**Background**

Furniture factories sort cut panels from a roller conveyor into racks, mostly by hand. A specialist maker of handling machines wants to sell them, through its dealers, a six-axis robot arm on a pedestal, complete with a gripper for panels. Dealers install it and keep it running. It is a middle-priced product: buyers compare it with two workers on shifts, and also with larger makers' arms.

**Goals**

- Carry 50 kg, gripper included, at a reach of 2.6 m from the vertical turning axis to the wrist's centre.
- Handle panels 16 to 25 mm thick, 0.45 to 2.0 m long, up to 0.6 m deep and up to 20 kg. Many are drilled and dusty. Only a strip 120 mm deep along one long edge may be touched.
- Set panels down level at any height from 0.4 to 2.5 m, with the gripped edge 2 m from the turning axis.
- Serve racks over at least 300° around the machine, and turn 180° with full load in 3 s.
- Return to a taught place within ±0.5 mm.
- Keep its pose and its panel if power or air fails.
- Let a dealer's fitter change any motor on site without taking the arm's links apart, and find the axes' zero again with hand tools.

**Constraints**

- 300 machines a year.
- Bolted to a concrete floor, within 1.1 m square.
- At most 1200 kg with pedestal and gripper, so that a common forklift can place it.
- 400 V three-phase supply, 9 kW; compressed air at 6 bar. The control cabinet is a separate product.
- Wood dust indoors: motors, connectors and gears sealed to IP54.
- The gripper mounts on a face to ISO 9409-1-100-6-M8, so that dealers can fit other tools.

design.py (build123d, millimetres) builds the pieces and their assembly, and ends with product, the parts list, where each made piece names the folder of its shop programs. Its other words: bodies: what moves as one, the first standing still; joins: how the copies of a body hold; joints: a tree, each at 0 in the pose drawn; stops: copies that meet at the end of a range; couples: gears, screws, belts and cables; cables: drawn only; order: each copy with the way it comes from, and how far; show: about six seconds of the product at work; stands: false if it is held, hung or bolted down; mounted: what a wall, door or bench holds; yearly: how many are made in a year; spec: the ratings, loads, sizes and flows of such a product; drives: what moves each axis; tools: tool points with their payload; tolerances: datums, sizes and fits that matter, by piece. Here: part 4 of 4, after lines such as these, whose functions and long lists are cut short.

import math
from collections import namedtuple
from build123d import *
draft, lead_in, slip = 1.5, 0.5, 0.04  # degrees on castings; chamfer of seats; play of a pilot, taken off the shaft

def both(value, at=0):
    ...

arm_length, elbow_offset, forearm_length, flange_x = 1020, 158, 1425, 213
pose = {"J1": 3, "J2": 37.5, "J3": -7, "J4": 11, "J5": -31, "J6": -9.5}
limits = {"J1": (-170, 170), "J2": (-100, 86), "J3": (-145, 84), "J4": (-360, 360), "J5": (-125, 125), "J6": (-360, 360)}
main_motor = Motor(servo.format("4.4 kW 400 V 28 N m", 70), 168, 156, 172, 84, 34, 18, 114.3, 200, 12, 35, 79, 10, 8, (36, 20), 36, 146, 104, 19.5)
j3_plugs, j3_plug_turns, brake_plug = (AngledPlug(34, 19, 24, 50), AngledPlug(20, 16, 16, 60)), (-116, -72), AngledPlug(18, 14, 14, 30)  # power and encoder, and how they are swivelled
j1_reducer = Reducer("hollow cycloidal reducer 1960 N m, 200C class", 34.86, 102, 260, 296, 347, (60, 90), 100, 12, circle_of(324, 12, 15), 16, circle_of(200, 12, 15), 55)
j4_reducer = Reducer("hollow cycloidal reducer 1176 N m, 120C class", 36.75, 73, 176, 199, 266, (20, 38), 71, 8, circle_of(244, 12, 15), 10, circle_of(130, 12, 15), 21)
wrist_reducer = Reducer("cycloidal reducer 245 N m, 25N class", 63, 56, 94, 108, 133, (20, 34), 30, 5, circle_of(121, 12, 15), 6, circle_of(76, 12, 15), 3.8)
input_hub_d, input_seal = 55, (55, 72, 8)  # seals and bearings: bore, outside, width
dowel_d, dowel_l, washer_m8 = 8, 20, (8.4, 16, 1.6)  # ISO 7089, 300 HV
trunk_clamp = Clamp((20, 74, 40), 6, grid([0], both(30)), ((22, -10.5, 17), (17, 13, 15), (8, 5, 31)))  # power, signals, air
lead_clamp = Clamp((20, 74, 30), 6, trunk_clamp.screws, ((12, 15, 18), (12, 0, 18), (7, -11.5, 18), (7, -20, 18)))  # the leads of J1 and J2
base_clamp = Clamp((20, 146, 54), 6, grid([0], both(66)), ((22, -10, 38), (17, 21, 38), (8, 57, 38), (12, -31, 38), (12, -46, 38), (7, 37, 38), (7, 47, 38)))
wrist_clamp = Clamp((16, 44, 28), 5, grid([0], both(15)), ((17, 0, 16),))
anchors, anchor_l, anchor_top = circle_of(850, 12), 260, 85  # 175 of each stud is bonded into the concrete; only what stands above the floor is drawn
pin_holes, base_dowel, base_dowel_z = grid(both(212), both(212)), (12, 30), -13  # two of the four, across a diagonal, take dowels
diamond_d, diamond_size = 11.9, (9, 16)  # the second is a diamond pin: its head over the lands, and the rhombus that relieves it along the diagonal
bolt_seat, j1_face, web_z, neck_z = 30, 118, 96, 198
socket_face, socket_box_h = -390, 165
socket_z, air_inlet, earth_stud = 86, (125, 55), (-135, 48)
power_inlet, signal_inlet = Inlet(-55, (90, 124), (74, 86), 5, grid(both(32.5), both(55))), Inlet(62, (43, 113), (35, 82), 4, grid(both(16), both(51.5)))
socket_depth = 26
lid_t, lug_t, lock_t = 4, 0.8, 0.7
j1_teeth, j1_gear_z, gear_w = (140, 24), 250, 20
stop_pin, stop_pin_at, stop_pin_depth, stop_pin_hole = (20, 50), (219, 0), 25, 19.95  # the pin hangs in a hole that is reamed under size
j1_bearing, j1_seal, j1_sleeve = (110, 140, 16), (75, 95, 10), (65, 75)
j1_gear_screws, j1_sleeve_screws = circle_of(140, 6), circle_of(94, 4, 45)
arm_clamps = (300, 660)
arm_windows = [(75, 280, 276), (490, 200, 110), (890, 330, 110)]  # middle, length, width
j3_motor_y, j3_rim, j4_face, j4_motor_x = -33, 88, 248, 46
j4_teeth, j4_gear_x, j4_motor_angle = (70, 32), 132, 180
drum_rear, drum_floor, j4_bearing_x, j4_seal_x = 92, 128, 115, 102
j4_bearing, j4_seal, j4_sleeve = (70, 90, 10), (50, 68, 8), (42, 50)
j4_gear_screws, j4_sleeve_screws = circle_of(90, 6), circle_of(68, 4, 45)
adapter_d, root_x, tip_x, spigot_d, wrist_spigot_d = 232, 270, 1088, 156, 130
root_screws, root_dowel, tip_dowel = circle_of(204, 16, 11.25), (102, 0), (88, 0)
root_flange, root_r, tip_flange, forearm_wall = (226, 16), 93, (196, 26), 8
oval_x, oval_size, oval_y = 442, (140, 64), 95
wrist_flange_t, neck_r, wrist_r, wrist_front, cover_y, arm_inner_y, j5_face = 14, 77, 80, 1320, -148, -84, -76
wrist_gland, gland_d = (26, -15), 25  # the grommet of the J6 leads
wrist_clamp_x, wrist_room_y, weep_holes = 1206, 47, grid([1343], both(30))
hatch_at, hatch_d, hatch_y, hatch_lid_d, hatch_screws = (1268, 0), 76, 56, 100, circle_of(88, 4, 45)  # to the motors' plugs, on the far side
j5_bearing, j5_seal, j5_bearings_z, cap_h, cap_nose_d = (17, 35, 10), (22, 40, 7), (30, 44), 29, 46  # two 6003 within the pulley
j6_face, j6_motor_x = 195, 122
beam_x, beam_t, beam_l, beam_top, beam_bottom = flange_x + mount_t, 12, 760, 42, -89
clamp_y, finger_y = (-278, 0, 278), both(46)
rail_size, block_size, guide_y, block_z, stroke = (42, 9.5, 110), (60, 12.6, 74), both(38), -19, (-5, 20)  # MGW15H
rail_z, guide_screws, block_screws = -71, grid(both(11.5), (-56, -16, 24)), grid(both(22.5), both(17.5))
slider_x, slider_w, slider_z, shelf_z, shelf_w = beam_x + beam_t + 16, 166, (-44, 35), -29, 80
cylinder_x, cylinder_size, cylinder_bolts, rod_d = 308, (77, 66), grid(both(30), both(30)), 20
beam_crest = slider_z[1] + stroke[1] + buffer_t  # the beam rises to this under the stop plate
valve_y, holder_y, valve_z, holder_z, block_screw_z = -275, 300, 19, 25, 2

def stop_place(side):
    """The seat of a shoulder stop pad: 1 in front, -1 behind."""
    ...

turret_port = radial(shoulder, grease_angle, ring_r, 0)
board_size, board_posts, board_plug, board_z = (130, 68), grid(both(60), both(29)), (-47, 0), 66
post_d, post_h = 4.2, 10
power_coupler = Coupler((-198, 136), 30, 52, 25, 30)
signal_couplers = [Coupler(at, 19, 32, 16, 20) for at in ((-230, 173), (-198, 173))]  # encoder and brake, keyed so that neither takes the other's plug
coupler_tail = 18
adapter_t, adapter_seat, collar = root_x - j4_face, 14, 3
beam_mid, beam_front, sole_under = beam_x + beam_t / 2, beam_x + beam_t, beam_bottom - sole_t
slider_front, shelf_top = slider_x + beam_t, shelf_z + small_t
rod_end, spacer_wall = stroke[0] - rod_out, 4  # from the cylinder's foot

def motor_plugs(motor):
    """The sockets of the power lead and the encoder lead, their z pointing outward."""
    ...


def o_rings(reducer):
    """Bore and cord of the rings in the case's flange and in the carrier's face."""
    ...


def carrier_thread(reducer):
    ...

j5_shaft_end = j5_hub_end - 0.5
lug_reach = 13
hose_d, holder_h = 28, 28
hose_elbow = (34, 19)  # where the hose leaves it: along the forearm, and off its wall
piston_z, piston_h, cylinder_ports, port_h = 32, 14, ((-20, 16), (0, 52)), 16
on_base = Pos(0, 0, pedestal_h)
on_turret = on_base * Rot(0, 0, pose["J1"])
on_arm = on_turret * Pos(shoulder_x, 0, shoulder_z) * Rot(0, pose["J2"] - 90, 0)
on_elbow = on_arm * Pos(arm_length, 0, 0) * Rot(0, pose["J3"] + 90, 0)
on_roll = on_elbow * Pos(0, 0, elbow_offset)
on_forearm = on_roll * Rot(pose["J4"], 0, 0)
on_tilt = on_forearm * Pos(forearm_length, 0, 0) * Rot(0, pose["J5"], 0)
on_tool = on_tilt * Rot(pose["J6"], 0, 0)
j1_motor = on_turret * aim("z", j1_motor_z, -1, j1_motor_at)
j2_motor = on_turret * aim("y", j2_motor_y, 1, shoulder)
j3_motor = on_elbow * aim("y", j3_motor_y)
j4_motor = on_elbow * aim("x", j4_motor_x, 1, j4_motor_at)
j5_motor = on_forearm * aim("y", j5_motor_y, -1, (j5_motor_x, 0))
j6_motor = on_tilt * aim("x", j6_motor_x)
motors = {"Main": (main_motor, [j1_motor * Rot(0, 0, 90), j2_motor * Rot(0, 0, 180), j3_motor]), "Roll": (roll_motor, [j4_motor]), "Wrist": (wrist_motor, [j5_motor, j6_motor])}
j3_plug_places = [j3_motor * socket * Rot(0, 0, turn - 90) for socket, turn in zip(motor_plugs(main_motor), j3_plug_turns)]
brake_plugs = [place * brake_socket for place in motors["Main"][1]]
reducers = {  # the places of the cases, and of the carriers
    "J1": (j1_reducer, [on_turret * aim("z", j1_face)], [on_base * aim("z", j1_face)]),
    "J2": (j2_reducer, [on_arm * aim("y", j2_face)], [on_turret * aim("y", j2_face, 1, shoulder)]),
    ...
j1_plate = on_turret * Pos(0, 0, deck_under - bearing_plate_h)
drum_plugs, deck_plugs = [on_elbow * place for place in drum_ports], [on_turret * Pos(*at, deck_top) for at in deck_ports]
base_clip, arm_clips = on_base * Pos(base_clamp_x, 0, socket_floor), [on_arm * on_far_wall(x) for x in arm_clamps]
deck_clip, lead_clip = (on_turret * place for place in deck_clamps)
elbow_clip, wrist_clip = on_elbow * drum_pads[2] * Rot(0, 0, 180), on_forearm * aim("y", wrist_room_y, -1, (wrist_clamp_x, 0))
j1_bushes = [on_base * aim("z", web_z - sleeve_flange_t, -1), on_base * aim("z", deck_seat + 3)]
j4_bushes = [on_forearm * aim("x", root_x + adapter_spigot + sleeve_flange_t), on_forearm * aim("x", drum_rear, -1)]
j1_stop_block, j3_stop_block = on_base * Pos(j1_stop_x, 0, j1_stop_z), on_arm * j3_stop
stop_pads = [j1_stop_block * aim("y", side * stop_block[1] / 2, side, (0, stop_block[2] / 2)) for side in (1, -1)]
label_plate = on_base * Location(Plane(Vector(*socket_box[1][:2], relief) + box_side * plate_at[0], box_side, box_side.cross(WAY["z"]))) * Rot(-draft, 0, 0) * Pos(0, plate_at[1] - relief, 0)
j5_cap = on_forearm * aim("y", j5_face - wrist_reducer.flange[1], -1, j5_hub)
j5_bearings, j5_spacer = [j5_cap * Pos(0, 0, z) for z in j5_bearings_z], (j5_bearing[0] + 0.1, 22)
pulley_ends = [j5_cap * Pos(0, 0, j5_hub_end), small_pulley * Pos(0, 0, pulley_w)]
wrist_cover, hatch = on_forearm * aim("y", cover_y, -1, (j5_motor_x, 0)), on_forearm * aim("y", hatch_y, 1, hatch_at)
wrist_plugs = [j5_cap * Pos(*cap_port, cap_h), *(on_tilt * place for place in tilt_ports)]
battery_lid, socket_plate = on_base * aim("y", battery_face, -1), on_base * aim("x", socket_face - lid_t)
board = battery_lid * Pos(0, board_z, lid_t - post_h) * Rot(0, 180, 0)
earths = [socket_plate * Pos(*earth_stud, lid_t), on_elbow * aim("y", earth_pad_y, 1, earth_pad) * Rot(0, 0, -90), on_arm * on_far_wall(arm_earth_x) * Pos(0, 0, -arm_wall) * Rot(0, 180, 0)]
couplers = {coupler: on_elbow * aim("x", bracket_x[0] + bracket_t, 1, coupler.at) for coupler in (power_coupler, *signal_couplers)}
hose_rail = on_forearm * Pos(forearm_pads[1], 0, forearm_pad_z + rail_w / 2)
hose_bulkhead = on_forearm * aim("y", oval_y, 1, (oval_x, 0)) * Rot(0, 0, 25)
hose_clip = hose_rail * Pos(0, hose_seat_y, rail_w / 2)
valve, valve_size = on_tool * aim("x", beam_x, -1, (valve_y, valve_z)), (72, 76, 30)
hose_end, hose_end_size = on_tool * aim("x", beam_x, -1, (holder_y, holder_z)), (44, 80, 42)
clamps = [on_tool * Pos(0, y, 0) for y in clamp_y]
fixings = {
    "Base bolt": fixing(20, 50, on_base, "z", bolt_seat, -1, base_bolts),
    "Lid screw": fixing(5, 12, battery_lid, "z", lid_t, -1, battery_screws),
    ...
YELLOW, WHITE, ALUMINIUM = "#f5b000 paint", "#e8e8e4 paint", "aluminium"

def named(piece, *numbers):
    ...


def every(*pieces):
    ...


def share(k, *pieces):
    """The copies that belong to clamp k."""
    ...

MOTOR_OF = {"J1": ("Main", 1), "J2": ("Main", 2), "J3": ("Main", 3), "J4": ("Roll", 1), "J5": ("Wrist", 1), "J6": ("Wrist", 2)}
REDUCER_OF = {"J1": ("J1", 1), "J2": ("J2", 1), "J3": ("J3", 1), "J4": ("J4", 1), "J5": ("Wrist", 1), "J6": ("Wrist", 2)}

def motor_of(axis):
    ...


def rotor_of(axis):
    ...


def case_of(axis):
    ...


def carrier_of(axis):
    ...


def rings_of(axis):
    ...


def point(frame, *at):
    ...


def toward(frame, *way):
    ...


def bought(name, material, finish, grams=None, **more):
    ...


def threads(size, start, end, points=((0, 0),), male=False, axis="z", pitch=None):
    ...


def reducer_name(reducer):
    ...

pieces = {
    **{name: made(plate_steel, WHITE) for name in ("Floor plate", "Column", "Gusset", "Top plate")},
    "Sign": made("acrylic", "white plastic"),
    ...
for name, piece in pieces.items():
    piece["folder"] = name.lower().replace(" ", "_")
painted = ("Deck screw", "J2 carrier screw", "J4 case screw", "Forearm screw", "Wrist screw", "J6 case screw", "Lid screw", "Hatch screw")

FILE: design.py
pieces |= {name: {"bought": f"ISO4762 M{f.size}x{f.length}", **({"finish": YELLOW} if name in painted else {"finish": "blackened steel"} if name == "Base bolt" else {})} for name, f in fixings.items()}
for key, (motor, _) in motors.items():
    grams = 1000 * motor.kg
    pieces |= {
        f"{key} motor": bought(motor.name, "aluminium", "black paint", 0.19 * grams),
        f"{key} stator": bought(motor.name, "steel", "copper", 0.35 * grams),
        f"{key} rotor": bought(motor.name, "steel", "steel", 0.33 * grams, threads=threads(motor.tip_screw, motor.shaft_l, motor.shaft_l - 2.5 * motor.tip_screw)),
        f"{key} brake": bought(motor.name, "steel", "zinc steel", 0.11 * grams),
        f"{key} encoder": bought(motor.name, "PC", "green plastic"),
        f"{key} motor bearing": bought(motor.name, "steel", "steel"),
        **{f"{key} {lead} plug": bought(motor.name, "aluminium", "nickel") for lead in ("power", "encoder")},
    }
for key, (reducer, *_) in reducers.items():
    grams, name = 1000 * reducer.kg, reducer_name(reducer)
    pieces |= {
        f"{key} reducer case": bought(name, "steel", YELLOW, 0.3 * grams),
        f"{key} reducer carrier": bought(name, "steel", "steel", 0.6 * grams, threads=threads(reducer.carrier_screw, 0, carrier_thread(reducer), reducer.carrier_holes)),
        f"{key} main bearing": bought(name, "steel", "chrome"),
        f"{key} output seal": bought(name, "rubber FKM", "black rubber"),
        **{f"{key} {side} O-ring": bought("O-ring {} x {}".format(*size), "rubber NBR", "black rubber") for side, size in zip(("case", "carrier"), o_rings(reducer))},
    }
j1_input_face, j4_input_face = j1_gear_z - j1_face, j4_face - j4_gear_x - gear_w
pieces |= {
    **{name: bought(main_motor.name, "aluminium", "nickel") for name in ("Angled power plug", "Angled encoder plug", "Brake plug")},
    "J1 input gear": bought(reducer_name(j1_reducer), "steel", "steel", threads=threads(6, j1_input_face, j1_input_face - 12, j1_gear_screws)),
    "J4 input gear": bought(reducer_name(j4_reducer), "steel", "steel", threads=threads(5, j4_input_face, j4_input_face - 12, j4_gear_screws)),
    **{f"{axis} input gear": bought(reducer_name(reducers[REDUCER_OF[axis][0]][0]), "steel", "steel") for axis in ("J2", "J3", "J6")},
    "J5 input gear": bought(reducer_name(wrist_reducer), "steel", "steel", threads=threads(5, j5_shaft_end, j5_shaft_end - 14)),
    "Pulley key": bought("parallel key DIN 6885 B 5x5x10", "steel", "steel"),
    "Inlet nut": {"bought": "ISO4035 M12"},
    "Earth lock washer": bought("serrated lock washer DIN 6798 A 6.4", "steel", "zinc steel"),
    "Earth lug": bought("crimp ring terminal M6, 6 mm2", "copper", "tin"),
    "Earth nut": {"bought": "ISO4032 M6"},
    "Wrist grommet": bought("push-in cable grommet 25 x 16", "rubber EPDM", "black rubber"),
    **{f"{where} bearing {ring}": bought(name, "steel", "chrome") for ring in ("outer", "inner")
       for where, name in (("J1", "ball bearing 61822"), ("J4", "ball bearing 61814"), ("Pinion", "ball bearing 6207"), ("J5", "sealed ball bearing 6003-2RS"))},
    "J1 needle bearing": bought("needle roller bearing NK 55/25", "steel", "chrome", 180),
    "Bearing spacer": bought("ground spacer ring 17 x 22 x 4", "steel", "steel"),
    "Pulley spacer": bought("ground spacer ring 17 x 22 x 1.5", "steel", "steel"),
    "Pulley washer": bought("shaft end washer 5.3 x 25 x 1.5", "steel", "zinc steel"),
    "Pulley screw": {"bought": "ISO7380 M5x12"},
    **{piece: bought("lip seal {}x{}x{}".format(*size), "rubber FKM", "black rubber") for piece, size in (("J1 sleeve seal", j1_seal), ("J4 sleeve seal", j4_seal), ("Input seal", input_seal), ("J5 seal", j5_seal))},
    **{f"{axis} bush": bought(f"push-in cable bush for a {sleeve[0]} bore", "PA6", "black plastic") for axis, sleeve in (("J1", j1_sleeve), ("J4", j4_sleeve))},
    "Anchor stud": bought(f"chemical anchor stud M20, class 8.8, {anchor_l} long, with its resin capsule", "steel", "zinc steel", threads=threads(20, 0, -anchor_top, male=True)),
    "Anchor washer": {"bought": "ISO7089 M20"},
    "Anchor nut": {"bought": "ISO4032 M20"},
    "Sign tape": bought("double-sided foam tape 25 x 2", "foam", "white plastic"),
    "Board post": bought(f"blind self-clinching standoff M3 x {post_h}", "steel", "zinc steel", threads=threads(3, post_h, post_h - 6)),
    "Power socket": bought("modular bulkhead socket, size 32B, 690 V, IP65: 9 poles 70 A, 3 poles 40 A, 6 poles 16 A, 12 poles 10 A, and earth", "aluminium", "grey paint", 760),
    "Signal socket": bought("bulkhead socket, size 16B, 72 poles, 250 V 10 A, IP65", "aluminium", "grey paint", 300),
    "Rating plate": bought("self-adhesive rating plate 42 x 50", "aluminium", "dark grey paint"),
    "Air inlet": bought("push-in bulkhead air fitting M12, 10 bar", "brass", "nickel", threads=threads(12, 0, -14, male=True)),
    "Shoulder bumper": bought("rubber buffer 30 x 12 on an M8 stud", "rubber", "black rubber", threads=threads(8, 0, -12, male=True)),
    "Turret plug": {"bought": "ISO4026 M12x12", "finish": YELLOW},
    **{name: {"bought": "ISO4026 M8x8", "finish": YELLOW} for name in ("Neck plug", "Hub plug", "Drum plug")},
    "Wrist plug": {"bought": "ISO4026 M6x6", "finish": YELLOW},
    "Pad plug": {"bought": "ISO4026 M5x6", "finish": YELLOW},
    "Power coupler": bought("M25 bulkhead power connector, 4 poles, 630 V 45 A", "brass", "nickel", 190, threads=threads(power_coupler.thread, 0, -coupler_tail, male=True, pitch=1.5)),
    "Signal coupler": bought("M17 bulkhead signal connector, 12 poles, 60 V 3 A", "brass", "nickel", 60, threads=threads(signal_couplers[0].thread, 0, -coupler_tail, male=True, pitch=1.5)),
    **{f"{lead} coupler nut": bought(f"lock nut M{coupler.thread} x 1.5", "brass", "nickel", threads=threads(coupler.thread, 0, 6, pitch=1.5)) for lead, coupler in (("Power", power_coupler), ("Signal", signal_couplers[0]))},
    "Hose bulkhead": bought("angled bulkhead connector M20 for air and signals", "PA6", "black plastic", threads=threads(20, 0, -20, male=True, pitch=1.5)),
    "Hose clip": bought("conduit holder NW28 with brass insert", "PA6", "black plastic", threads=threads(5, 0, 11)),
    "Rail washer": bought("large washer ISO 7093 M5", "steel", "zinc steel"),
    "Flange washer": {"bought": "ISO7089 M8", "finish": YELLOW},
    **{name: bought(f"split cable clamp, rubber lined, {len(kind.lines)}-way", "PA6", "black plastic") for name, kind in (("Trunk clamp", trunk_clamp), ("Lead clamp", lead_clamp))},
    **{name: bought(f"split cable clamp, rubber lined, {len(kind.lines)}-way, with brass inserts", "PA6", "black plastic", threads=threads(kind.screw, 0, 14, kind.screws))
       for name, kind in (("Base clamp", base_clamp), ("Arm clamp", trunk_clamp), ("Wrist clamp", wrist_clamp))},
    "Belt": bought("toothed belt HTD 550-5M-15", "rubber", "black rubber"),
    **{name: {"bought": "ISO2338 {}x{}".format(*size)} for name, size in (("Tool dowel", (dowel_d, dowel_l)), ("Dowel", (dowel_d, dowel_l)), ("Base dowel", base_dowel))},
    "Base diamond pin": bought("hardened and ground diamond locating pin {} p6 x {}, head {}".format(*base_dowel, diamond_d), "steel", "steel"),
    "J1 stop pin": bought("hardened dowel pin ISO 8734 {} x {}".format(*stop_pin), "steel", "steel"),
    "Guide rail": bought("profile rail guide MGW15H", "steel", "steel"),
    "Guide block": bought("profile rail guide MGW15H", "steel", "steel", 215, threads=threads(4, slider_x - beam_front, slider_x - beam_front - 5, block_screws, axis="x")),
    "Cylinder": bought("compact air cylinder 63 x 25 with 24 V reed switch", "aluminium", ALUMINIUM, 620),
    "Piston rod": bought("compact air cylinder 63 x 25 with 24 V reed switch", "steel", "chrome", 360, threads=threads(10, rod_end, rod_end + 18)),
    "Valve block": bought("block of three 5/2 solenoid valves 24 V 1 W, clamping when off, with a regulator set to 4 bar, inlet check valve, silencers and pressure switch", "aluminium", "light grey plastic", 330),
    "Hose end": bought("terminal block 24 V with air port, for a conduit's end", "PA6", "black plastic"),
    "Panel": bought("faced particle board 18 mm", "MDF", "#8d7a6a paint", prop=True),
}

moving = ("Guide block", "Slider", "Shelf", "Cheek", "Cylinder", "Upper finger", "Upper pad", "Block fixing screw", "Slider screw", "Cheek screw", "Cylinder screw", "Upper finger screw")
bodies = {
    "base": ["Floor plate-1", "Base-1", *carrier_of("J1")],
    "turret": [*every("Turret", "Bearing plate", "J1 bearing outer", "J1 needle bearing", "J1 sleeve seal", "J1 stop pin", "Shoulder bumper", "Turret plug", "Lead clamp", "Deck clamp screw",
                      "J1 case screw", "Deck screw", "J1 motor screw", "J2 carrier screw", "J2 motor screw"), "Trunk clamp-1", *named("Input seal", 1, 2),
               *case_of("J1"), *carrier_of("J2"), *motor_of("J1"), *motor_of("J2")],
    "upper arm": [*every("Upper arm", "Hub plug", "Arm clamp", "Arm clamp screw", "Arm earth screw", "J3 stop screw", "J2 case screw", "J3 case screw", "Stop core", "Stop cap"),
                  "Earth lock washer-3", "Earth lug-3", *case_of("J2"), *case_of("J3")],
    "elbow": [*every("Elbow housing", "Drum plug", "Elbow earth screw", "J4 bearing outer", "Pinion bearing outer", "J4 sleeve seal", "Plug bracket", "Power coupler", "Power coupler nut", "Signal coupler",
                     "Signal coupler nut", "J3 carrier screw", "J3 motor screw", "J4 case screw", "J4 motor screw", "Bracket screw", "Elbow clamp screw"), "Trunk clamp-2", "Input seal-3", "Earth lock washer-2",
              "Earth lug-2", *carrier_of("J3"), *case_of("J4"), *motor_of("J3"), *motor_of("J4")],
    "forearm": [*every("Forearm", "Forearm adapter", "J4 sleeve", "J4 bush", "Flange washer", "Pad plug", "Hose bulkhead", "Hose rail", "Rail washer", "Hose clip", "Wrist ring", "Wrist body", "Wrist clamp",
                       "Hatch lid", "Neck plug", "Wrist grommet", "Input cap", "J5 seal", "J5 bearing outer", "Motor plate", "Belt", "Wrist cover", "J4 carrier screw", "J4 sleeve screw", "Forearm screw",
                       "Rail screw", "Clip screw", "Wrist screw", "Wrist clamp screw", "Hatch screw", "J5 case screw", "J5 motor screw", "Motor plate screw", "Cover screw"), *named("Dowel", 1, 2),
                "Wrist plug-1", *carrier_of("J4"), *case_of("J5"), *motor_of("J5")],
    "tilt": [*every("Tilt housing", "J5 carrier screw", "J6 case screw", "J6 motor screw"), *named("Wrist plug", 2, 3, 4), *carrier_of("J5"), *case_of("J6"), *motor_of("J6")],
    "tool": [*every("Tool flange", "Tool ring", "Tool dowel", "Mount plate", "Beam", "Sole", "Brace", "Guide rail", "Piston rod", "Rod spacer", "Lower finger", "Lower pad", "Stop plate", "Buffer",
                    "Valve block", "Hose end", "Panel", "J6 carrier screw", "Flange screw", "Mount screw", "Sole screw", "Brace back screw", "Brace foot screw", "Guide screw", "Lower finger screw",
                    "Rod screw", "Stop screw", "Valve screw", "Hose end screw"), *named("Dowel", 3, 4), *carrier_of("J6")],
    **{f"jaw {k + 1}": share(k, *moving) for k in range(3)},
    "J1 gear": every("J1 gear", "J1 input gear", "J1 bearing inner", "J1 gear screw"),
    "J4 gear": every("J4 gear", "J4 input gear", "J4 bearing inner", "J4 gear screw"),
    "J5 pulley": [*every("Large pulley", "J5 input gear", "J5 bearing inner", "Bearing spacer", "Pulley spacer", "Pulley key"), "Pulley washer-1", "Pulley screw-1"],
    "J1 rotor": rotor_of("J1") + every("J1 pinion", "J1 pinion screw"),
    "J4 rotor": rotor_of("J4") + every("J4 pinion", "J4 pinion screw", "Pinion bearing inner"),
    **{f"{axis} rotor": rotor_of(axis) + every(f"{axis} input gear", f"{axis} input screw") for axis in ("J2", "J3", "J6")},
    "J5 rotor": [*rotor_of("J5"), "Small pulley-1", "Pulley washer-2", "Pulley screw-2"],
}
for axis in limits:
    for ring, part in zip(rings_of(axis), (case_of(axis)[0], carrier_of(axis)[0])):
        next(body for body in bodies.values() if part in body).append(ring)


def hinge(name, on, moves, frame, *way):
    joint = {"name": name, "type": "hinge", "on": on, "moves": moves, "at": point(frame, 0, 0, 0), "axis": toward(frame, *way)}
    return joint | ({"range": [end - pose[name] for end in limits[name]]} if name in limits else {})


joints = [
    hinge("J1", "base", "turret", reducers["J1"][1][0], 0, 0, 1),
    hinge("J2", "turret", "upper arm", on_arm, 0, 1, 0),
    hinge("J3", "upper arm", "elbow", on_elbow, 0, 1, 0),
    hinge("J4", "elbow", "forearm", on_roll * Pos(j4_face, 0, 0), 1, 0, 0),
    hinge("J5", "forearm", "tilt", on_tilt, 0, 1, 0),
    hinge("J6", "tilt", "tool", on_tool * Pos(j6_face, 0, 0), 1, 0, 0),
    *({"name": f"clamp {k + 1}", "type": "slide", "on": "tool", "moves": f"jaw {k + 1}", "at": point(place, cylinder_x, 0, shelf_top), "axis": toward(place, 0, 0, 1),
       "range": [0 if k else stroke[0], stroke[1]]} for k, place in enumerate(clamps)),  # 2 and 3 close as far as 1 when empty; here they end on the panel
    hinge("J1 gear", "turret", "J1 gear", j1_plate, 0, 0, 1),
    hinge("J1 rotor", "turret", "J1 rotor", j1_motor, 0, 0, -1),
    hinge("J2 rotor", "turret", "J2 rotor", j2_motor, 0, 0, 1),
    hinge("J3 rotor", "elbow", "J3 rotor", j3_motor, 0, 0, 1),
    hinge("J4 gear", "elbow", "J4 gear", on_roll * Pos(j4_bearing_x, 0, 0), 1, 0, 0),
    hinge("J4 rotor", "elbow", "J4 rotor", j4_motor, 0, 0, 1),
    hinge("J5 pulley", "forearm", "J5 pulley", j5_bearings[0], 0, 0, -1),
    hinge("J5 rotor", "forearm", "J5 rotor", j5_motor, 0, 0, -1),
    hinge("J6 rotor", "tilt", "J6 rotor", j6_motor, 0, 0, 1),
]


def reduces(follows, axis, sign):
    output = (case_of if axis == "J2" else carrier_of)(axis)[0]  # at J2 the carrier stands with the motor, and the case turns
    return {"follows": follows, "drive": axis, "ratio": sign * reducers[REDUCER_OF[axis][0]][0].ratio, "between": [f"{axis} input gear-1", output], "unit": True}


couples = [
    reduces("J1 gear", "J1", -1), reduces("J2 rotor", "J2", -1), reduces("J3 rotor", "J3", 1), reduces("J4 gear", "J4", 1), reduces("J5 pulley", "J5", 1), reduces("J6 rotor", "J6", 1),
    {"follows": "J1 rotor", "drive": "J1 gear", "ratio": -j1_teeth[0] / j1_teeth[1], "between": ["J1 pinion-1", "J1 gear-1"]},
    {"follows": "J4 rotor", "drive": "J4 gear", "ratio": -j4_teeth[0] / j4_teeth[1], "between": ["J4 pinion-1", "J4 gear-1"]},
    {"follows": "J5 rotor", "drive": "J5 pulley", "between": ["Small pulley-1", "Large pulley-1"], "belt": "Belt-1"},
]

# N m rated and peak, and degrees a second: the lesser of what motor and reducer give, at an efficiency of 0.8; the controller holds J2 to J4 under their reducers' peaks, to spare bearings and flanges
ratings = {"J1": (1960, 4900, 83), "J2": (4500, 8800, 83), "J3": (2000, 4000, 104), "J4": (530, 1225, 212), "J5": (245, 612, 173), "J6": (175, 500, 259)}
drives = [{"joint": axis, "by": [motor_of(axis)[1], *rotor_of(axis)], "rated": rated, "peak": peak, "speed": speed, "brake": True} for axis, (rated, peak, speed) in ratings.items()]
drives += [{"joint": f"clamp {k}", "by": [f"Piston rod-{k}", f"Cylinder-{k}"], "rated": 990, "peak": 1170, "speed": 200} for k in (1, 2, 3)]  # at 4 bar, less the seals' friction

joins = [
    ["Column-1", "Floor plate-1", "weld"], ["Column-1", "Top plate-1", "weld"],  # MAG fillet welds
    *([gusset, other, "weld"] for gusset in every("Gusset") for other in ("Column-1", "Floor plate-1", "Top plate-1")),
    ["Sign tape-1", "Column-1", "glue"], ["Sign-1", "Sign tape-1", "glue"],
    *([post, "Battery lid-1", "press"] for post in every("Board post")),
    *([dowel, "Top plate-1", "press"] for dowel in every("Base dowel", "Base diamond pin")), ["Rating plate-1", "Base-1", "glue"],
    *([f"Dowel-{k + 1}", piece, "press"] for k, piece in enumerate(("Forearm adapter-1", "Forearm-1", "Mount plate-1", "Mount plate-1"))),
    *([bush, f"{axis} sleeve-1", "press"] for axis in ("J1", "J4") for bush in every(f"{axis} bush")),
    # The turning inner rings of the ball bearings are tight; their outer rings slide into their seats
    ["J1 bearing inner-1", "J1 gear-1", "press"], ["J4 bearing inner-1", "J4 gear-1", "press"], ["Pinion bearing inner-1", "J4 pinion-1", "press"],
    *([ring, "J5 input gear-1", "press"] for ring in every("J5 bearing inner")), ["J1 needle bearing-1", "Turret-1", "press"], ["J1 stop pin-1", "Turret-1", "press"],
    ["J1 sleeve seal-1", "Bearing plate-1", "press"], ["J4 sleeve seal-1", "Elbow housing-1", "press"], ["J5 seal-1", "Input cap-1", "press"],
    ["Input seal-1", "Turret-1", "press"], ["Input seal-2", "Turret-1", "press"], ["Input seal-3", "Elbow housing-1", "press"],
    ["Wrist grommet-1", "Wrist body-1", "press"], ["Tool dowel-1", "Tool flange-1", "press"], ["Pulley key-1", "J5 input gear-1", "press"],
    *([f"Stop pad-{k}", "Stop block-1", "glue"] for k in (1, 2)), ["Stop cap-1", "Stop core-1", "glue"],
    *([f"{side} pad-{k}", f"{side} finger-{k}", "glue"] for side in ("Upper", "Lower") for k in range(1, 7)),
    *([f"Buffer-{k}", "Stop plate-1", "glue"] for k in (1, 2, 3)),
]


def put(names, frame=None, *way, travel=100):
    step = {"put": [names] if isinstance(names, str) else names}
    return step | {"from": toward(frame, *way), "travel": travel} if frame is not None else step


def drive_in(name, k=None):
    _, length, places = fixings[name]
    return put(every(name) if k is None else share(k, name), places[0], 0, 0, 1, travel=length + 5)


def one_by_one(name, washers):
    """Screws that stand round a link, each on its washer."""
    _, length, places = fixings[name]
    return [put(part, place, 0, 0, 1, travel=length + 5) for screw, washer, place in zip(every(name), washers, places) for part in (washer, screw)]


def by_path(names, frame, *moves):
    """The moves lead from the piece's place outward."""
    return {"put": names, "path": [[round(Vector(move).length * v, 3) for v in toward(frame, *move)] for move in moves]}


def earth_steps(k):
    return [put(f"Earth {part}-{k + 1}", earths[k], 0, 0, 1, travel=20) for part in ("lock washer", "lug")]


def pulley_steps(k):
    return [put(f"Pulley {part}-{k + 1}", pulley_ends[k], 0, 0, 1, travel=20) for part in ("washer", "screw")]


def through_window(k):
    """A harness clamp goes in at the arm's middle window, and along the wall."""
    return by_path([f"Arm clamp-{k + 1}"], arm_clips[k], (arm_windows[1][0] - arm_clamps[k], 0, 0), (0, 0, -80))


def group(name, *steps):
    return {"group": name, "steps": list(steps)}


def unit(axis):
    """The reducer, with an O-ring laid in each of its grooves."""
    key, k = REDUCER_OF[axis]
    place, (on_case, on_carrier) = reducers[key][1][k - 1], rings_of(axis)
    return [put(case_of(axis) + carrier_of(axis) + [f"{axis} input gear-1"] * (axis in ("J1", "J4"))), put(on_case, place, 0, 0, 1, travel=150), put(on_carrier, place, 0, 0, -1)]


def motor_steps(axis, frame, gear, with_it=()):
    """The motor gets its gear on the bench, and goes in with it."""
    pressed = [group(f"{axis} {gear}", put(f"{axis} {gear}-1"), put(with_it, frame, 0, 0, -1))] if with_it else []
    return [group(f"{axis} motor", put(motor_of(axis) + rotor_of(axis)), *pressed, put(f"@{axis} {gear}" if with_it else f"{axis} {gear}-1", frame, 0, 0, 1), drive_in(f"{axis} {gear.split()[0]} screw")),
            put(f"@{axis} motor", frame, 0, 0, -1, travel=200), drive_in(f"{axis} motor screw")]


world = Location()
order = [
    put("Floor plate-1"), put("Column-1", world, 0, 0, 1), put(every("Gusset"), world, 0, 0, 1, travel=800), put("Top plate-1", world, 0, 0, 1),
    *(put(every(name), world, 0, 0, 1) for name in ("Anchor stud", "Anchor washer", "Anchor nut", "Base dowel", "Base diamond pin")),
    put("Sign tape-1", world, 1, 0, 0), put("Sign-1", world, 1, 0, 0),
    group("foot",
          put("Base-1"), put("Base clamp-1", world, -1, 0, 0, travel=140), drive_in("Base clamp screw"), put("Rating plate-1", label_plate, 0, 0, 1, travel=10),
          put("Stop block-1", world, 0, 0, 1, travel=30), drive_in("J1 stop screw"), *(put(f"Stop pad-{k + 1}", place, 0, 0, 1, travel=10) for k, place in enumerate(stop_pads)),
          group("turret",
                put("Turret-1"), put("J1 stop pin-1", world, 0, 0, -1), put("J1 needle bearing-1", world, 0, 0, 1, travel=120),
                group("bearing plate", put("Bearing plate-1"), put("J1 sleeve seal-1", world, 0, 0, -1)), put("@bearing plate", world, 0, 0, -1), drive_in("Deck screw"),
                group("J1 unit", *unit("J1"), put("J1 gear-1", world, 0, 0, 1), drive_in("J1 gear screw"), put(every("J1 bearing inner", "J1 bearing outer"), world, 0, 0, 1)),
                put("@J1 unit", world, 0, 0, -1), drive_in("J1 case screw")),
          put("@turret", world, 0, 0, 1), drive_in("J1 carrier screw"), put("J1 sleeve-1", world, 0, 0, -1, travel=320), drive_in("J1 sleeve screw"),
          *(put(bush, place, 0, 0, 1, travel=20) for bush, place in zip(every("J1 bush"), j1_bushes))),
    put("@foot", world, 0, 0, 1), drive_in("Base bolt"),
    *(put(f"Shoulder bumper-{k + 1}", on_turret * stop_place(side), 0, 0, 1, travel=20) for k, side in enumerate((1, -1))), put("Turret plug-1", on_turret * turret_port, 0, 0, 1),
    put(named("Turret plug", 2, 3), world, 0, 0, 1, travel=20), by_path(["Trunk clamp-1"], deck_clip, (0, 0, 2), (100, 0, 0)), put("Lead clamp-1", world, 0, 0, 1), drive_in("Deck clamp screw"),
    *(group(f"{axis} unit", *unit(axis)) for axis in ("J2", "J3", "J5", "J6")),
    group("upper arm", put("Upper arm-1"), put(every("Hub plug"), on_arm, 0, 1, 0, travel=220), *(through_window(k) for k in range(2)), drive_in("Arm clamp screw"),
          *earth_steps(2), drive_in("Arm earth screw"), put("Stop core-1", j3_stop_block, 0, 0, 1, travel=30), drive_in("J3 stop screw"), put("Stop cap-1", j3_stop_block, 0, 0, 1, travel=30),
          put("@J2 unit", on_arm, 0, -1, 0), drive_in("J2 case screw"), put("@J3 unit", on_arm, 0, -1, 0), drive_in("J3 case screw")),
    put("@upper arm", on_arm, 0, 1, 0), drive_in("J2 carrier screw"),
    put("Input seal-1", j1_motor, 0, 0, -1), *motor_steps("J1", j1_motor, "pinion"),
    put("Input seal-2", j2_motor, 0, 0, -1), *motor_steps("J2", j2_motor, "input gear"),
    group("elbow",
          put("Elbow housing-1"), put("J4 sleeve seal-1", on_elbow, 1, 0, 0, travel=120),
          group("J4 unit", *unit("J4"), put("J4 gear-1", on_elbow, -1, 0, 0), drive_in("J4 gear screw"), put(every("J4 bearing inner", "J4 bearing outer"), on_elbow, -1, 0, 0)),
          put("@J4 unit", on_elbow, 1, 0, 0, travel=120), drive_in("J4 case screw"),
          *(put(plug, place, 0, 0, 1, travel=15) for plug, place in zip(every("Drum plug"), drum_plugs)),
          *earth_steps(1), drive_in("Elbow earth screw")),
    put("@elbow", on_arm, 0, -1, 0), drive_in("J3 carrier screw"),
    put("Input seal-3", j3_motor, 0, 0, -1), *motor_steps("J3", j3_motor, "input gear"), *motor_steps("J4", j4_motor, "pinion", every("Pinion bearing inner", "Pinion bearing outer")),
    put("Plug bracket-1", on_elbow, 0, -1, 0), drive_in("Bracket screw"), put(every("Power coupler", "Signal coupler"), on_elbow, 1, 0, 0, travel=30),
    put(every("Power coupler nut", "Signal coupler nut"), on_elbow, -1, 0, 0, travel=25), put("Trunk clamp-2", elbow_clip, 0, 0, 1), drive_in("Elbow clamp screw"),
    put("Forearm adapter-1", on_elbow, 1, 0, 0), drive_in("J4 carrier screw"), put("J4 sleeve-1", on_elbow, 1, 0, 0, travel=200), drive_in("J4 sleeve screw"),
    *(put(bush, place, 0, 0, 1, travel=20) for bush, place in zip(every("J4 bush"), j4_bushes)), put("Dowel-1", on_elbow, 1, 0, 0),
    put("Forearm-1", on_elbow, 1, 0, 0), *one_by_one("Forearm screw", every("Flange washer")),
    put(every("Pad plug"), on_forearm, 0, 0, 1, travel=10), put(["Wrist ring-1", "Dowel-2"], on_elbow, 1, 0, 0),
    put("Wrist body-1", on_elbow, 1, 0, 0), *one_by_one("Wrist screw", every("Flange washer")[len(root_screws):]), put("Neck plug-1", on_forearm, 0, 0, 1, travel=12),
    by_path(["Wrist clamp-1"], on_forearm, (hatch_at[0] - wrist_clamp_x, 0, 0), (0, 60, 0)), drive_in("Wrist clamp screw"),
    put("Wrist grommet-1", on_forearm, 1, 0, 0, travel=20), put("@J5 unit", j5_cap, 0, 0, 1),
    group("input cap", put("Input cap-1"), put(["J5 bearing inner-1", "J5 bearing outer-1"], j5_cap, 0, 0, -1), put("J5 seal-1", j5_cap, 0, 0, -1), put("Bearing spacer-1", j5_cap, 0, 0, 1),
          put(["J5 bearing inner-2", "J5 bearing outer-2"], j5_cap, 0, 0, 1), put("J5 input gear-1", j5_cap, 0, 0, -1), put("Wrist plug-1", j5_cap, 0, 0, 1)),
    put("@input cap", j5_cap, 0, 0, 1), drive_in("J5 case screw"), put("Pulley spacer-1", j5_cap, 0, 0, 1), put("Pulley key-1", j5_cap, 1, 0, 0, travel=10), put("Large pulley-1", j5_cap, 0, 0, 1), *pulley_steps(0),
    group("J5 motor", put(motor_of("J5") + rotor_of("J5")), put("Motor plate-1", j5_motor, 0, 0, 1), drive_in("J5 motor screw"), put("Small pulley-1", j5_motor, 0, 0, 1), *pulley_steps(1)),
    put("@J5 motor", j5_motor, 0, 0, 1, travel=200), drive_in("Motor plate screw"),
    {"put": ["Belt-1"], "in_place": "wound"},  # it is slipped over the pulleys with the motor slid in, and then tensioned
    put("Wrist cover-1", wrist_cover, 0, 0, 1), drive_in("Cover screw"), put("Hatch lid-1", hatch, 0, 0, 1), drive_in("Hatch screw"),
    put("Tilt housing-1", on_tilt, 0, 1, 0, travel=200), drive_in("J5 carrier screw"), *(put(f"Wrist plug-{k + 1}", wrist_plugs[k], 0, 0, 1, travel=12) for k in (1, 2, 3)),
    group("J6 motor", put(motor_of("J6") + rotor_of("J6")), put("J6 input gear-1", j6_motor, 0, 0, 1), drive_in("J6 input screw")),
    put("@J6 unit", on_tilt, 1, 0, 0), drive_in("J6 case screw"), by_path(["@J6 motor"], on_tilt, (-48, 0, 0), (0, 150, 0)), by_path(every("J6 motor screw"), on_tilt, (-140, 0, 0), (0, 150, 0)),  # in behind the motor, and forward past its cut corners
    put("Tool flange-1", on_tool, 1, 0, 0), drive_in("J6 carrier screw"),
    put("Hose bulkhead-1", on_forearm, 0, 1, 0), group("hose rail", put("Hose rail-1"), put("Hose clip-1", hose_rail, 0, 0, 1), put("Rail washer-3", hose_rail, 0, 0, -1), drive_in("Clip screw")),
    put("@hose rail", hose_rail, 0, 0, 1), put(named("Rail washer", 1, 2), hose_rail, 0, 0, 1), drive_in("Rail screw"),
    group("battery lid", put("Battery lid-1"), put(every("Board post"), battery_lid, 0, 0, 1), put("Battery board-1", board, 0, 0, 1), drive_in("Board screw")),
    put("@battery lid", battery_lid, 0, 0, 1), drive_in("Lid screw"),
    group("socket plate", put("Socket plate-1"), put(every("Power socket", "Signal socket", "Air inlet"), on_base, -1, 0, 0), put("Inlet nut-1", on_base, 1, 0, 0), drive_in("Power socket screw"),
          drive_in("Signal socket screw"), drive_in("Earth screw"), *earth_steps(0), put("Earth nut-1", earths[0], 0, 0, 1, travel=20)),
    put("@socket plate", on_base, -1, 0, 0), drive_in("Socket plate screw"),
    put(every("Tool ring", "Tool dowel"), on_tool, 1, 0, 0), put("Mount plate-1", on_tool, 1, 0, 0), drive_in("Flange screw"), put(named("Dowel", 3, 4), on_tool, 1, 0, 0),
    group("beam",
          put("Beam-1"), put("Sole-1", on_tool, 0, 0, -1), drive_in("Sole screw"), put(every("Brace"), on_tool, 1, 0, 1), drive_in("Brace back screw"), drive_in("Brace foot screw"),
          put(every("Guide rail"), on_tool, 1, 0, 0), drive_in("Guide screw"), put(every("Guide block"), on_tool, 0, 0, 1, travel=110),  # the blocks' balls are retained, so they slide on afterwards
          put(every("Lower finger"), on_tool, 0, 0, 1), drive_in("Lower finger screw"), put(every("Lower pad"), on_tool, 0, 0, 1),
          *(step for k in range(3) for step in (
              group(f"jaw {k + 1}", put(share(k, "Shelf")), put(share(k, "Cheek"), on_tool, 0, 0, 1), drive_in("Cheek screw", k), put(share(k, "Slider"), on_tool, -1, 0, 0), drive_in("Slider screw", k),
                    put(share(k, "Upper finger"), on_tool, 0, 0, -1), drive_in("Upper finger screw", k), put(share(k, "Upper pad"), on_tool, 0, 0, -1)),
              put(f"@jaw {k + 1}", on_tool, 0, 0, 1, travel=150), drive_in("Block fixing screw", k),
              put(share(k, "Rod spacer"), on_tool, 0, 0, 1, travel=150), put(share(k, "Cylinder", "Piston rod"), on_tool, 0, 0, 1, travel=150), drive_in("Cylinder screw", k), drive_in("Rod screw", k))),
          group("stop plate", put("Stop plate-1"), put(every("Buffer"), on_tool, 0, 0, -1)), put("@stop plate", on_tool, 0, 0, 1), drive_in("Stop screw"),
          put(every("Valve block", "Hose end"), on_tool, -1, 0, 0), drive_in("Valve screw"), drive_in("Hose end screw")),
    put("@beam", on_tool, 1, 0, 0), drive_in("Mount screw"), put("Panel-1", on_tool, 1, 0, 0),
]

# Electrics. The cabinet is left out; its two leads and the air line end at the socket plate.
#   400 V 3-phase from six servo amplifiers, power socket; each lead has an earth core:
#     J1 to J3 16 A (42 A peak): 4 mm2, with 70 A contacts in the socket and the motors' plugs, and 45 A in J3's coupler
#     J4 6 A (17 A peak): 1.5 mm2, 40 A contacts in the socket and 30 A in the plug;  J5 and J6 4 A (11 A peak): 0.75 mm2, 16 A in the socket and 15 A in the plugs
#   24 V 5 A for the brakes, power socket: a pair in each motor's power lead, switched by that amplifier's brake output; on J1 to J3 it branches off to a plug of its own. J1 to J3 1 A, J4 0.6 A, J5 and J6 0.4 A
#   5 V 1 A for the six absolute encoders, signal socket: a screened lead each, to the amplifier's feedback input; 3.6 V from the battery board's two cells, each behind its own diode, keeps their turns counted
#   24 V 1 A for the tool, signal socket: three valve coils from the controller's outputs, three reed switches and the pressure switch to its inputs; air at 6 bar, let down to 4 in the valve block
#   Each amplifier guards its motor against overload by I2t and the winding's thermistor, behind the cabinet's breaker; the earth core of each power lead bonds the link that the motor is bolted to, and base, upper arm and elbow have an earth wire each.
#   The stop buttons on cabinet and pendant open the amplifiers' safe-torque-off inputs and the brake supply, as do the gates of the fence that it works behind; the arm carries none.
#   The air runs through sockets, tubes and blocks whose bores are not drawn; the valves clamp without current, and the check valve keeps the panel held if the supply fails
#   Every lead runs unbroken from its socket to its plug. Those of J3 to J6 and the tool are sleeved as a power bundle and a signal bundle, beside an air tube, and part behind the elbow's clamp.
#   All is torsion cable for 360 degrees a metre. J1 twists it 170 degrees over 0.65 m between clamps; J4 twists the wrist's bundle 360 over 1.5 m, and the tool's, which has a loop, over 1.7 m.
FRAME = {"base": on_base, "turret": on_turret, "upper arm": on_arm, "elbow": on_elbow, "forearm": on_forearm, "tilt": on_tilt, "tool": on_tool}
POWER, SIGNAL, BEIGE, EARTH, BLACK = "#e0703a rubber", "#a8acb4 rubber", "#c8b088 rubber", "#8fb030 rubber", "black rubber"
socket_back = socket_face - lid_t + socket_depth


def via(body, *points):
    """Points in a link; a point of six numbers has its direction too."""
    return [(body, FRAME[body], p) for p in points]


def end(body, place, at, way):
    return [(body, place, (*at, *way))]


def into_motor(axis, body, k):
    key, number = MOTOR_OF[axis]
    motor, places = motors[key]
    return end(body, places[number - 1] * motor_plugs(motor)[k], (0, 0, motor.plug_l), (0, 0, -1))


def cable(d, finish, *legs):
    stops = [stop for leg in legs for stop in leg]
    places, through = [(frame * Pos(*p[:3])).position for _, frame, p in stops], []
    for k, (body, frame, p) in enumerate(stops):
        if len(p) == 6:
            way = toward(frame, *p[3:])
        else:
            before, after = places[k] - places[k - 1], places[k + 1] - places[k]
            way = [round(v, 4) for v in (before / before.length**2 + after / after.length**2).normalized()]
        through.append([body, point(frame, *p[:3]), way])
    return {"d": d, "finish": finish, "through": through}


def gripped(body, place, kind, k):
    """Into line k of a clamp, and out of it."""
    return [(body, place, (x, *kind.lines[k][1:], 1, 0, 0)) for x in both(kind.size[0] / 2)]


def up_j1(k, start, at, straight, *way):
    """From a socket through the base's clamp, along a way under the web, and straight up the J1 sleeve at a place in it."""
    return via("base", (*start, 1, 0, 0)) + gripped("base", base_clip, base_clamp, k) + via("base", *way, (*at, straight[0], 0, 0, 1)) + via("turret", (*at, straight[1], 0, 0, 1))


def bundle_at(body, place, side):
    return end(body, place, (side * trunk_clamp.size[0] / 2, 0, trunk_clamp.size[2] / 2), (1, 0, 0))


trunk_loops = [
    bundle_at("turret", deck_clip, 1) + via("turret", (-161, 192, 329), (-122, 291, 286), (13, 348, 288), (140, 400, 334), (276, 414, 404))
    + via("upper arm", (75, 388, -126), (127, 328, -47), (192, 271, -6)) + bundle_at("upper arm", arm_clips[0], -1),
    bundle_at("upper arm", arm_clips[1], 1) + via("upper arm", (845, 214, -13), (967, 258, -13), (1082, 289, -90)) + via("elbow", (220, 283, 236), (248, 237, 252), (240, 166, 258)) + bundle_at("elbow", elbow_clip, -1),
]

def trunk(k, finish, *start):
    """One of the three lines that run together from the deck's clamp round the shoulder, through the upper arm, and over the elbow to its clamp."""
    d, aside, height = trunk_clamp.lines[k]
    line = cable(d, finish, *start, gripped("turret", deck_clip, trunk_clamp, k)[:1])
    for loop in trunk_loops:
        stops = cable(d, finish, loop)["through"]
        ways, sides = [Vector(way) for _, _, way in stops], [Vector(toward(loop[0][1], 0, 1, 0))]
        for way in ways[1:]:
            sides.append((sides[-1] - way * sides[-1].dot(way)).normalized())
        twist = sides[-1].get_signed_angle(Vector(toward(loop[-1][1], 0, 1, 0)), ways[-1]) / (len(loop) - 1)
        for n, (stop, way, side) in enumerate(zip(stops, ways, sides)):
            side = side.rotate(Axis((0, 0, 0), way), n * twist)
            stop[1] = [round(v, 2) for v in Vector(stop[1]) + side * aside + way.cross(side) * (height - trunk_clamp.size[2] / 2)]
        line["through"] += stops
    line["through"] += cable(d, finish, gripped("elbow", elbow_clip, trunk_clamp, k)[1:])["through"]
    return line


def from_trunk(k, y=0, z=0):
    """Where a lead leaves a bundle, behind the elbow's clamp."""
    _, aside, height = trunk_clamp.lines[k]
    return end("elbow", elbow_clip, (trunk_clamp.size[0] / 2, aside + y, height + z), (1, 0, 0))


def from_wrist_clamp(y, z):
    return end("forearm", wrist_clip, (wrist_clamp.size[0] / 2, y, wrist_clamp.lines[0][2] + z), (1, 0, 0))


def at_coupler(coupler, side):
    """Into its front (1), or out of its tail (-1)."""
    return end("elbow", couplers[coupler], (0, 0, coupler.length if side > 0 else -coupler_tail), (0, 0, -1))


def into_angled(body, place, plug):
    return end(body, place, (plug.length, 0, plug.rise), (-1, 0, 0))


def past_lead_clamp(k):
    """Where a brake's pair leaves its motor's power lead."""
    return gripped("turret", lead_clip, lead_clamp, k)[1:]


def into_lug(body, k):
    return end(body, earths[k], (lug_reach, 0, lock_t + 12), (0, 0, -1))


def down_j4(z):
    return via("elbow", (drum_rear - 40, 0, elbow_offset + z, 1, 0, 0)) + via("forearm", (root_x + 20, 0, z, 1, 0, 0))


def to_cylinder(k, port):
    """Air tubes to the two ports of a clamp's cylinder; port 2 is the lead of its reed switch."""
    y, lane, (x, z) = clamp_y[k], 3 * k + port, [*cylinder_ports, (15, cylinder_size[1] - port_h)][port]
    start, foot = valve_y - 28 + 7 * lane, (cylinder_x + x, y + cylinder_size[0] / 2 + (9 if port < 2 else -2), shelf_top + z + port_h)
    along = (beam_x + 2 + 6 * port, beam_crest + 20 + 7 * k)
    way = [(beam_x + 2, start + 8, 104 + 5 * port), (foot[0] - 25, foot[1] - 8, 100 + 5 * port)] if k == 0 else [
        (beam_x - 4, start + 28, 112), (along[0], start + 130, along[1], 0, 1, 0), (along[0], y - 40, along[1], 0, 1, 0), (foot[0] - 22, foot[1] - 12, 98 + 4 * port)]
    return cable(6 if port < 2 else 3, BLACK, via("tool", (beam_x - 15, start, valve_z + valve_size[1] / 2, 0, 0, 1), *way), end(f"jaw {k + 1}", on_tool, foot, (0, 0, -1)))


power_trunk = trunk(0, "#d6d6d2 rubber", up_j1(0, (socket_back, -36, 70), (17, -4), (100, 280), (-157, -6, 26), (-37, -5, 21)), via("turret", (-7, 20, 341), (-40, 52, 353), (-58, 70, 350)))
arm_earth = cable(4, EARTH, end("upper arm", earths[2], (lug_reach, 0, lock_t + 12), (0, 0, 1)), via("upper arm", (584, 296, 4), (561, 262, 16), (587, 221, 28)), gripped("upper arm", arm_clips[1], trunk_clamp, 0)[:1])
arm_earth["through"] += power_trunk["through"][-len(trunk_loops[1]) - 1:]  # on in the power bundle's sleeve, to where the elbow's earth wire leaves it
tool_sleeve = (52, 114, 274, -0.9, -0.35, -0.25)  # where the tool's lead enters the air tube's sleeve
loop_y, loop_r, loop_x = -12, 50, (600, 800)
tool_loop = [*((x, loop_y, -loop_r, 1, 0, 0) for x in loop_x), (loop_x[1] + loop_r, loop_y, 0, 0, 0, 1), *((x, loop_y, loop_r, -1, 0, 0) for x in loop_x[::-1]), (470, 8, 18)]
tool_way = via("elbow", tool_sleeve, (-40, 51, 210), (-27, 18, 171)) + down_j4(-9) + via("forearm", *tool_loop, (oval_x, oval_y - 20, 0, 0, 1, 0))
cables = [
    power_trunk,
    trunk(1, "#c4c4c2 rubber", up_j1(1, (socket_back, 55, 63), (-16, 9), (92, 306), (-179, 18, 28), (-60, 16, 20)), via("turret", (-28, 20, 343), (-65, 46, 357), (-75, 53, 355))),
    trunk(2, "#d6d6d2 plastic", up_j1(2, (socket_face - lid_t + 14, *air_inlet), (8, 22), (88, 323), (-170, 56, 46), (-45, 36, 34)), via("turret", (-10, 50, 370), (-64, 84, 362))),
    cable(12, POWER, up_j1(3, (socket_back, -60, 66), (-1, -22), (88, 314), (-170, -30, 45), (-46, -27, 24)), via("turret", (-2, -50, 355), (-2, -67, 359)), gripped("turret", lead_clip, lead_clamp, 0),
          via("turret", (-18, -191, 358), (-43, -199, 432), (-30, -185, 477)), into_motor("J2", "turret", 0)),
    cable(12, POWER, up_j1(4, (socket_back, -78, 66), (-15, -17), (86, 314), (-176, -39, 61), (-77, -39, 23)), via("turret", (-14, -44, 355), (-14, -65, 360)), gripped("turret", lead_clip, lead_clamp, 1),
          via("turret", (-40, -193, 357), (-105, -214, 446), (-153, -183, 525)), into_motor("J1", "turret", 0)),
    cable(7, SIGNAL, up_j1(5, (socket_back, 58, 96), (-12, -4), (88, 323), (-170, 30, 65), (-51, -5, 45)), via("turret", (-21, -52, 367)), gripped("turret", lead_clip, lead_clamp, 2),
          via("turret", (-45, -191, 378), (-44, -218, 454), (4, -228, 493)), into_motor("J2", "turret", 1)),
    cable(7, SIGNAL, up_j1(6, (socket_back, 72, 84), (-23, -3), (84, 323), (-171, 47, 65), (-70, 22, 42)), via("turret", (-32, -51, 365)), gripped("turret", lead_clip, lead_clamp, 3),
          via("turret", (-62, -183, 364), (-141, -198, 488), (-178, -172, 552), (-170, -125, 578)), into_motor("J1", "turret", 1)),
    cable(4, SIGNAL, end("base", board, (*board_plug, 9), (0, 0, 1)), via("base", (25, -215, 58), (-90, -120, 70), (-205, -10, 86), (-290, 50, 106), (socket_back, signal_inlet.y, socket_z + 26, -1, 0, 0))),
    cable(5, EARTH, via("base", (socket_back, -82, socket_z + 6, 1, 0, 0), (-342, -104, 72)), into_lug("base", 0)),
    arm_earth,
    cable(4, EARTH, from_trunk(0, -8, -4), via("elbow", (128, 150, 246), (136, 178, 204)), into_lug("elbow", 1)),
    cable(11, "#d4d6da rubber", from_trunk(0, 5, 0), via("elbow", (92, 70, 258), (118, -5, 312), (180, -92, 284), (238, -136, 220), (270, -174, 166)), at_coupler(power_coupler, 1)),
    cable(11, POWER, at_coupler(power_coupler, -1), via("elbow", (105, -174, 109)), into_angled("elbow", j3_plug_places[0], j3_plugs[0])),
    cable(9, BEIGE, from_trunk(1, 4, 2), via("elbow", (104, 72, 290), (112, -4, 314), (164, -92, 288), (222, -148, 236), (248, -198, 190)), at_coupler(signal_couplers[0], 1)),
    cable(9, BEIGE, at_coupler(signal_couplers[0], -1), via("elbow", (70, -244, 152), (50, -252, 116)), into_angled("elbow", j3_plug_places[1], j3_plugs[1])),
    cable(5, BLACK, from_trunk(0, 8, 5), via("elbow", (108, 74, 272), (126, -2, 306), (176, -88, 276), (226, -142, 222), (238, -178, 186)), at_coupler(signal_couplers[1], 1)),
    cable(5, BLACK, at_coupler(signal_couplers[1], -1), via("elbow", (90, -190, 150)), into_angled("elbow", brake_plugs[2], brake_plug)),
    cable(5, BLACK, past_lead_clamp(0), via("turret", (6, -190, 362), (60, -196, 398)), into_angled("turret", brake_plugs[1], brake_plug)),
    cable(5, BLACK, past_lead_clamp(1), via("turret", (-36, -182, 372), (-60, -150, 470)), into_angled("turret", brake_plugs[0], brake_plug)),
    cable(9, BLACK, from_trunk(0, -5, -4), via("elbow", (40, 126, 222), (-50, 98, 185), (-81, 42, 162)), into_motor("J4", "elbow", 0)),
    cable(7, BLACK, from_trunk(1, -4, -3), via("elbow", (27, 142, 244), (-79, 105, 184), (-121, 35, 161)), into_motor("J4", "elbow", 1)),
    cable(17, BLACK, from_trunk(0, 0, 3), via("elbow", (52, 140, 264), (-19, 96, 222), (-20, 38, 195)), down_j4(8.5), via("forearm", (480, -22, 8), (900, 26, 0), (1130, 30, 0)), gripped("forearm", wrist_clip, wrist_clamp, 0)),
    cable(15, BLACK, from_trunk(2), tool_way),  # the air tube in its sleeve
    cable(5, BLACK, from_trunk(1, -2, 4), tool_way),  # the tool's lead, in the same sleeve
    cable(6, POWER, from_wrist_clamp(-4, -4), via("forearm", (1249, 46, -7), (1265, 43, -9)), into_motor("J5", "forearm", 0)),
    cable(6, SIGNAL, from_wrist_clamp(4, -4), via("forearm", (1250, 46, 5), (1265, 44, 7)), into_motor("J5", "forearm", 1)),
    cable(6, BLACK, from_wrist_clamp(-4, 4), via("forearm", (1275, 30, -20), (wrist_front, wrist_gland[0], wrist_gland[1] - 4, 1, 0, 0), (1352, 40, -62), (1372, 84, -112)),
          via("tilt", (-56, 92, -52), (-64, 54, -22)), into_motor("J6", "tilt", 0)),
    cable(6, BLACK, from_wrist_clamp(4, 4), via("forearm", (1275, 26, -12), (wrist_front, wrist_gland[0], wrist_gland[1] + 4, 1, 0, 0), (1359, 42, -56), (1380, 88, -104)),
          via("tilt", (-52, 98, -42), (-63, 56, -2)), into_motor("J6", "tilt", 1)),
    cable(hose_d, "#34363c rubber", end("forearm", hose_bulkhead, (hose_elbow[0], 0, hose_elbow[1]), (1, 0, 0)), via("forearm", (630, 116, -44), (766, 123, 20), (866, 136, 89)), end("forearm", hose_clip, (0, 0, holder_h), (1, 0, 0)),
          via("forearm", (1105, 137, 79), (1208, 140, -7), (1335, 182, -100)), via("tool", (32, 167, -68), (145, 76, 40), (177, 90, 128), (200, 177, 185), (208, 276, 142)),
          end("tool", hose_end, (0, -hose_end_size[1] / 2, hose_end_size[2] / 2), (0, 1, 0))),
    *(cable(d, BLACK, via("tool", (beam_x - back, holder_y - hose_end_size[0] / 2, 50, 0, -1, 0), (beam_x - back + 4, 170, 70), (beam_x - back + 4, -150, 70), (beam_x - back, valve_y + valve_size[0] / 2, 45, 0, -1, 0)))
      for d, back in ((8, 10), (5, 20))),
    *(to_cylinder(k, port) for k in range(3) for port in range(3)),
]

product = {
    "name": "Six-axis panel-handling robot on a pedestal",
    "yearly": 300,
    "pieces": pieces,
    "bodies": bodies,
    "joins": joins,
    "joints": joints,
    "couples": couples,
    "stops": [*({"joint": f"clamp {k}", "at": stroke[1], "between": [f"Slider-{k}", f"Buffer-{k}"]} for k in (1, 2, 3)),
              {"joint": "clamp 1", "at": stroke[0], "between": ["Cylinder-1", "Piston rod-1"]},
              *({"joint": f"clamp {k}", "at": 0, "between": [f"Upper pad-{2 * k}", "Panel-1"]} for k in (2, 3))],
    "drives": drives,
    "tools": [{"on": "Tool flange-1", "at": point(on_tool, flange_x, 0, 0), "payload_kg": 50}],  # of which the clamp beam takes 21 kg; the load's moment about J5 may be 230 N m, so 50 kg within 0.47 m
    "tolerances": {  # the dowel holes of the forearm's root are reamed in jigs that centre on spigot and seat
        "Forearm adapter": {"datums": [[0, adapter_d / 2 - 5, adapter_t], [0, (spigot_d - slip) / 2, adapter_t + 3]], "features": [{"at": [*root_dowel, adapter_t / 2], "d": dowel_d, "size": "H7", "position": 0.03}]},
        "Forearm": {"datums": [[root_x, 0, root_flange[0] / 2 - 3], [root_x + 3, 0, spigot_d / 2]], "features": [{"at": [root_x + root_flange[1] / 2, *root_dowel], "d": dowel_d, "size": "H7", "position": 0.03}]},
    },
    "cables": cables,
    "order": order,
    "show": [
        {"move": {"clamp 1": 20}, "seconds": 0.3},
        {"move": {"clamp 1": 0, "J2": -30, "J3": 8, "J5": 22}, "seconds": 1.2},
        {"move": {"J1": 95, "J2": -22, "J3": 2, "J4": -11, "J5": 20, "J6": 100}, "seconds": 1.8},
        {"move": {"J2": 4, "J3": -22, "J5": 18}, "seconds": 1},
        {"move": {"clamp 1": 20, "clamp 2": 20, "clamp 3": 20}, "seconds": 0.3},
        {"move": {"clamp 1": 0, "clamp 2": 0, "clamp 3": 0}, "seconds": 0.3},
        {"move": {"J1": -80, "J2": -25, "J3": 0, "J4": 45, "J5": -20, "J6": -45}, "seconds": 2},
        {"move": dict.fromkeys(limits, 0), "seconds": 1.4},
    ],
    "stands": False,
    "mounted": ["Floor plate-1", *every("Anchor stud")],
    "spec": {"grams": 990000, "volts": 400, "watts": 9000, "ip": 54},
}
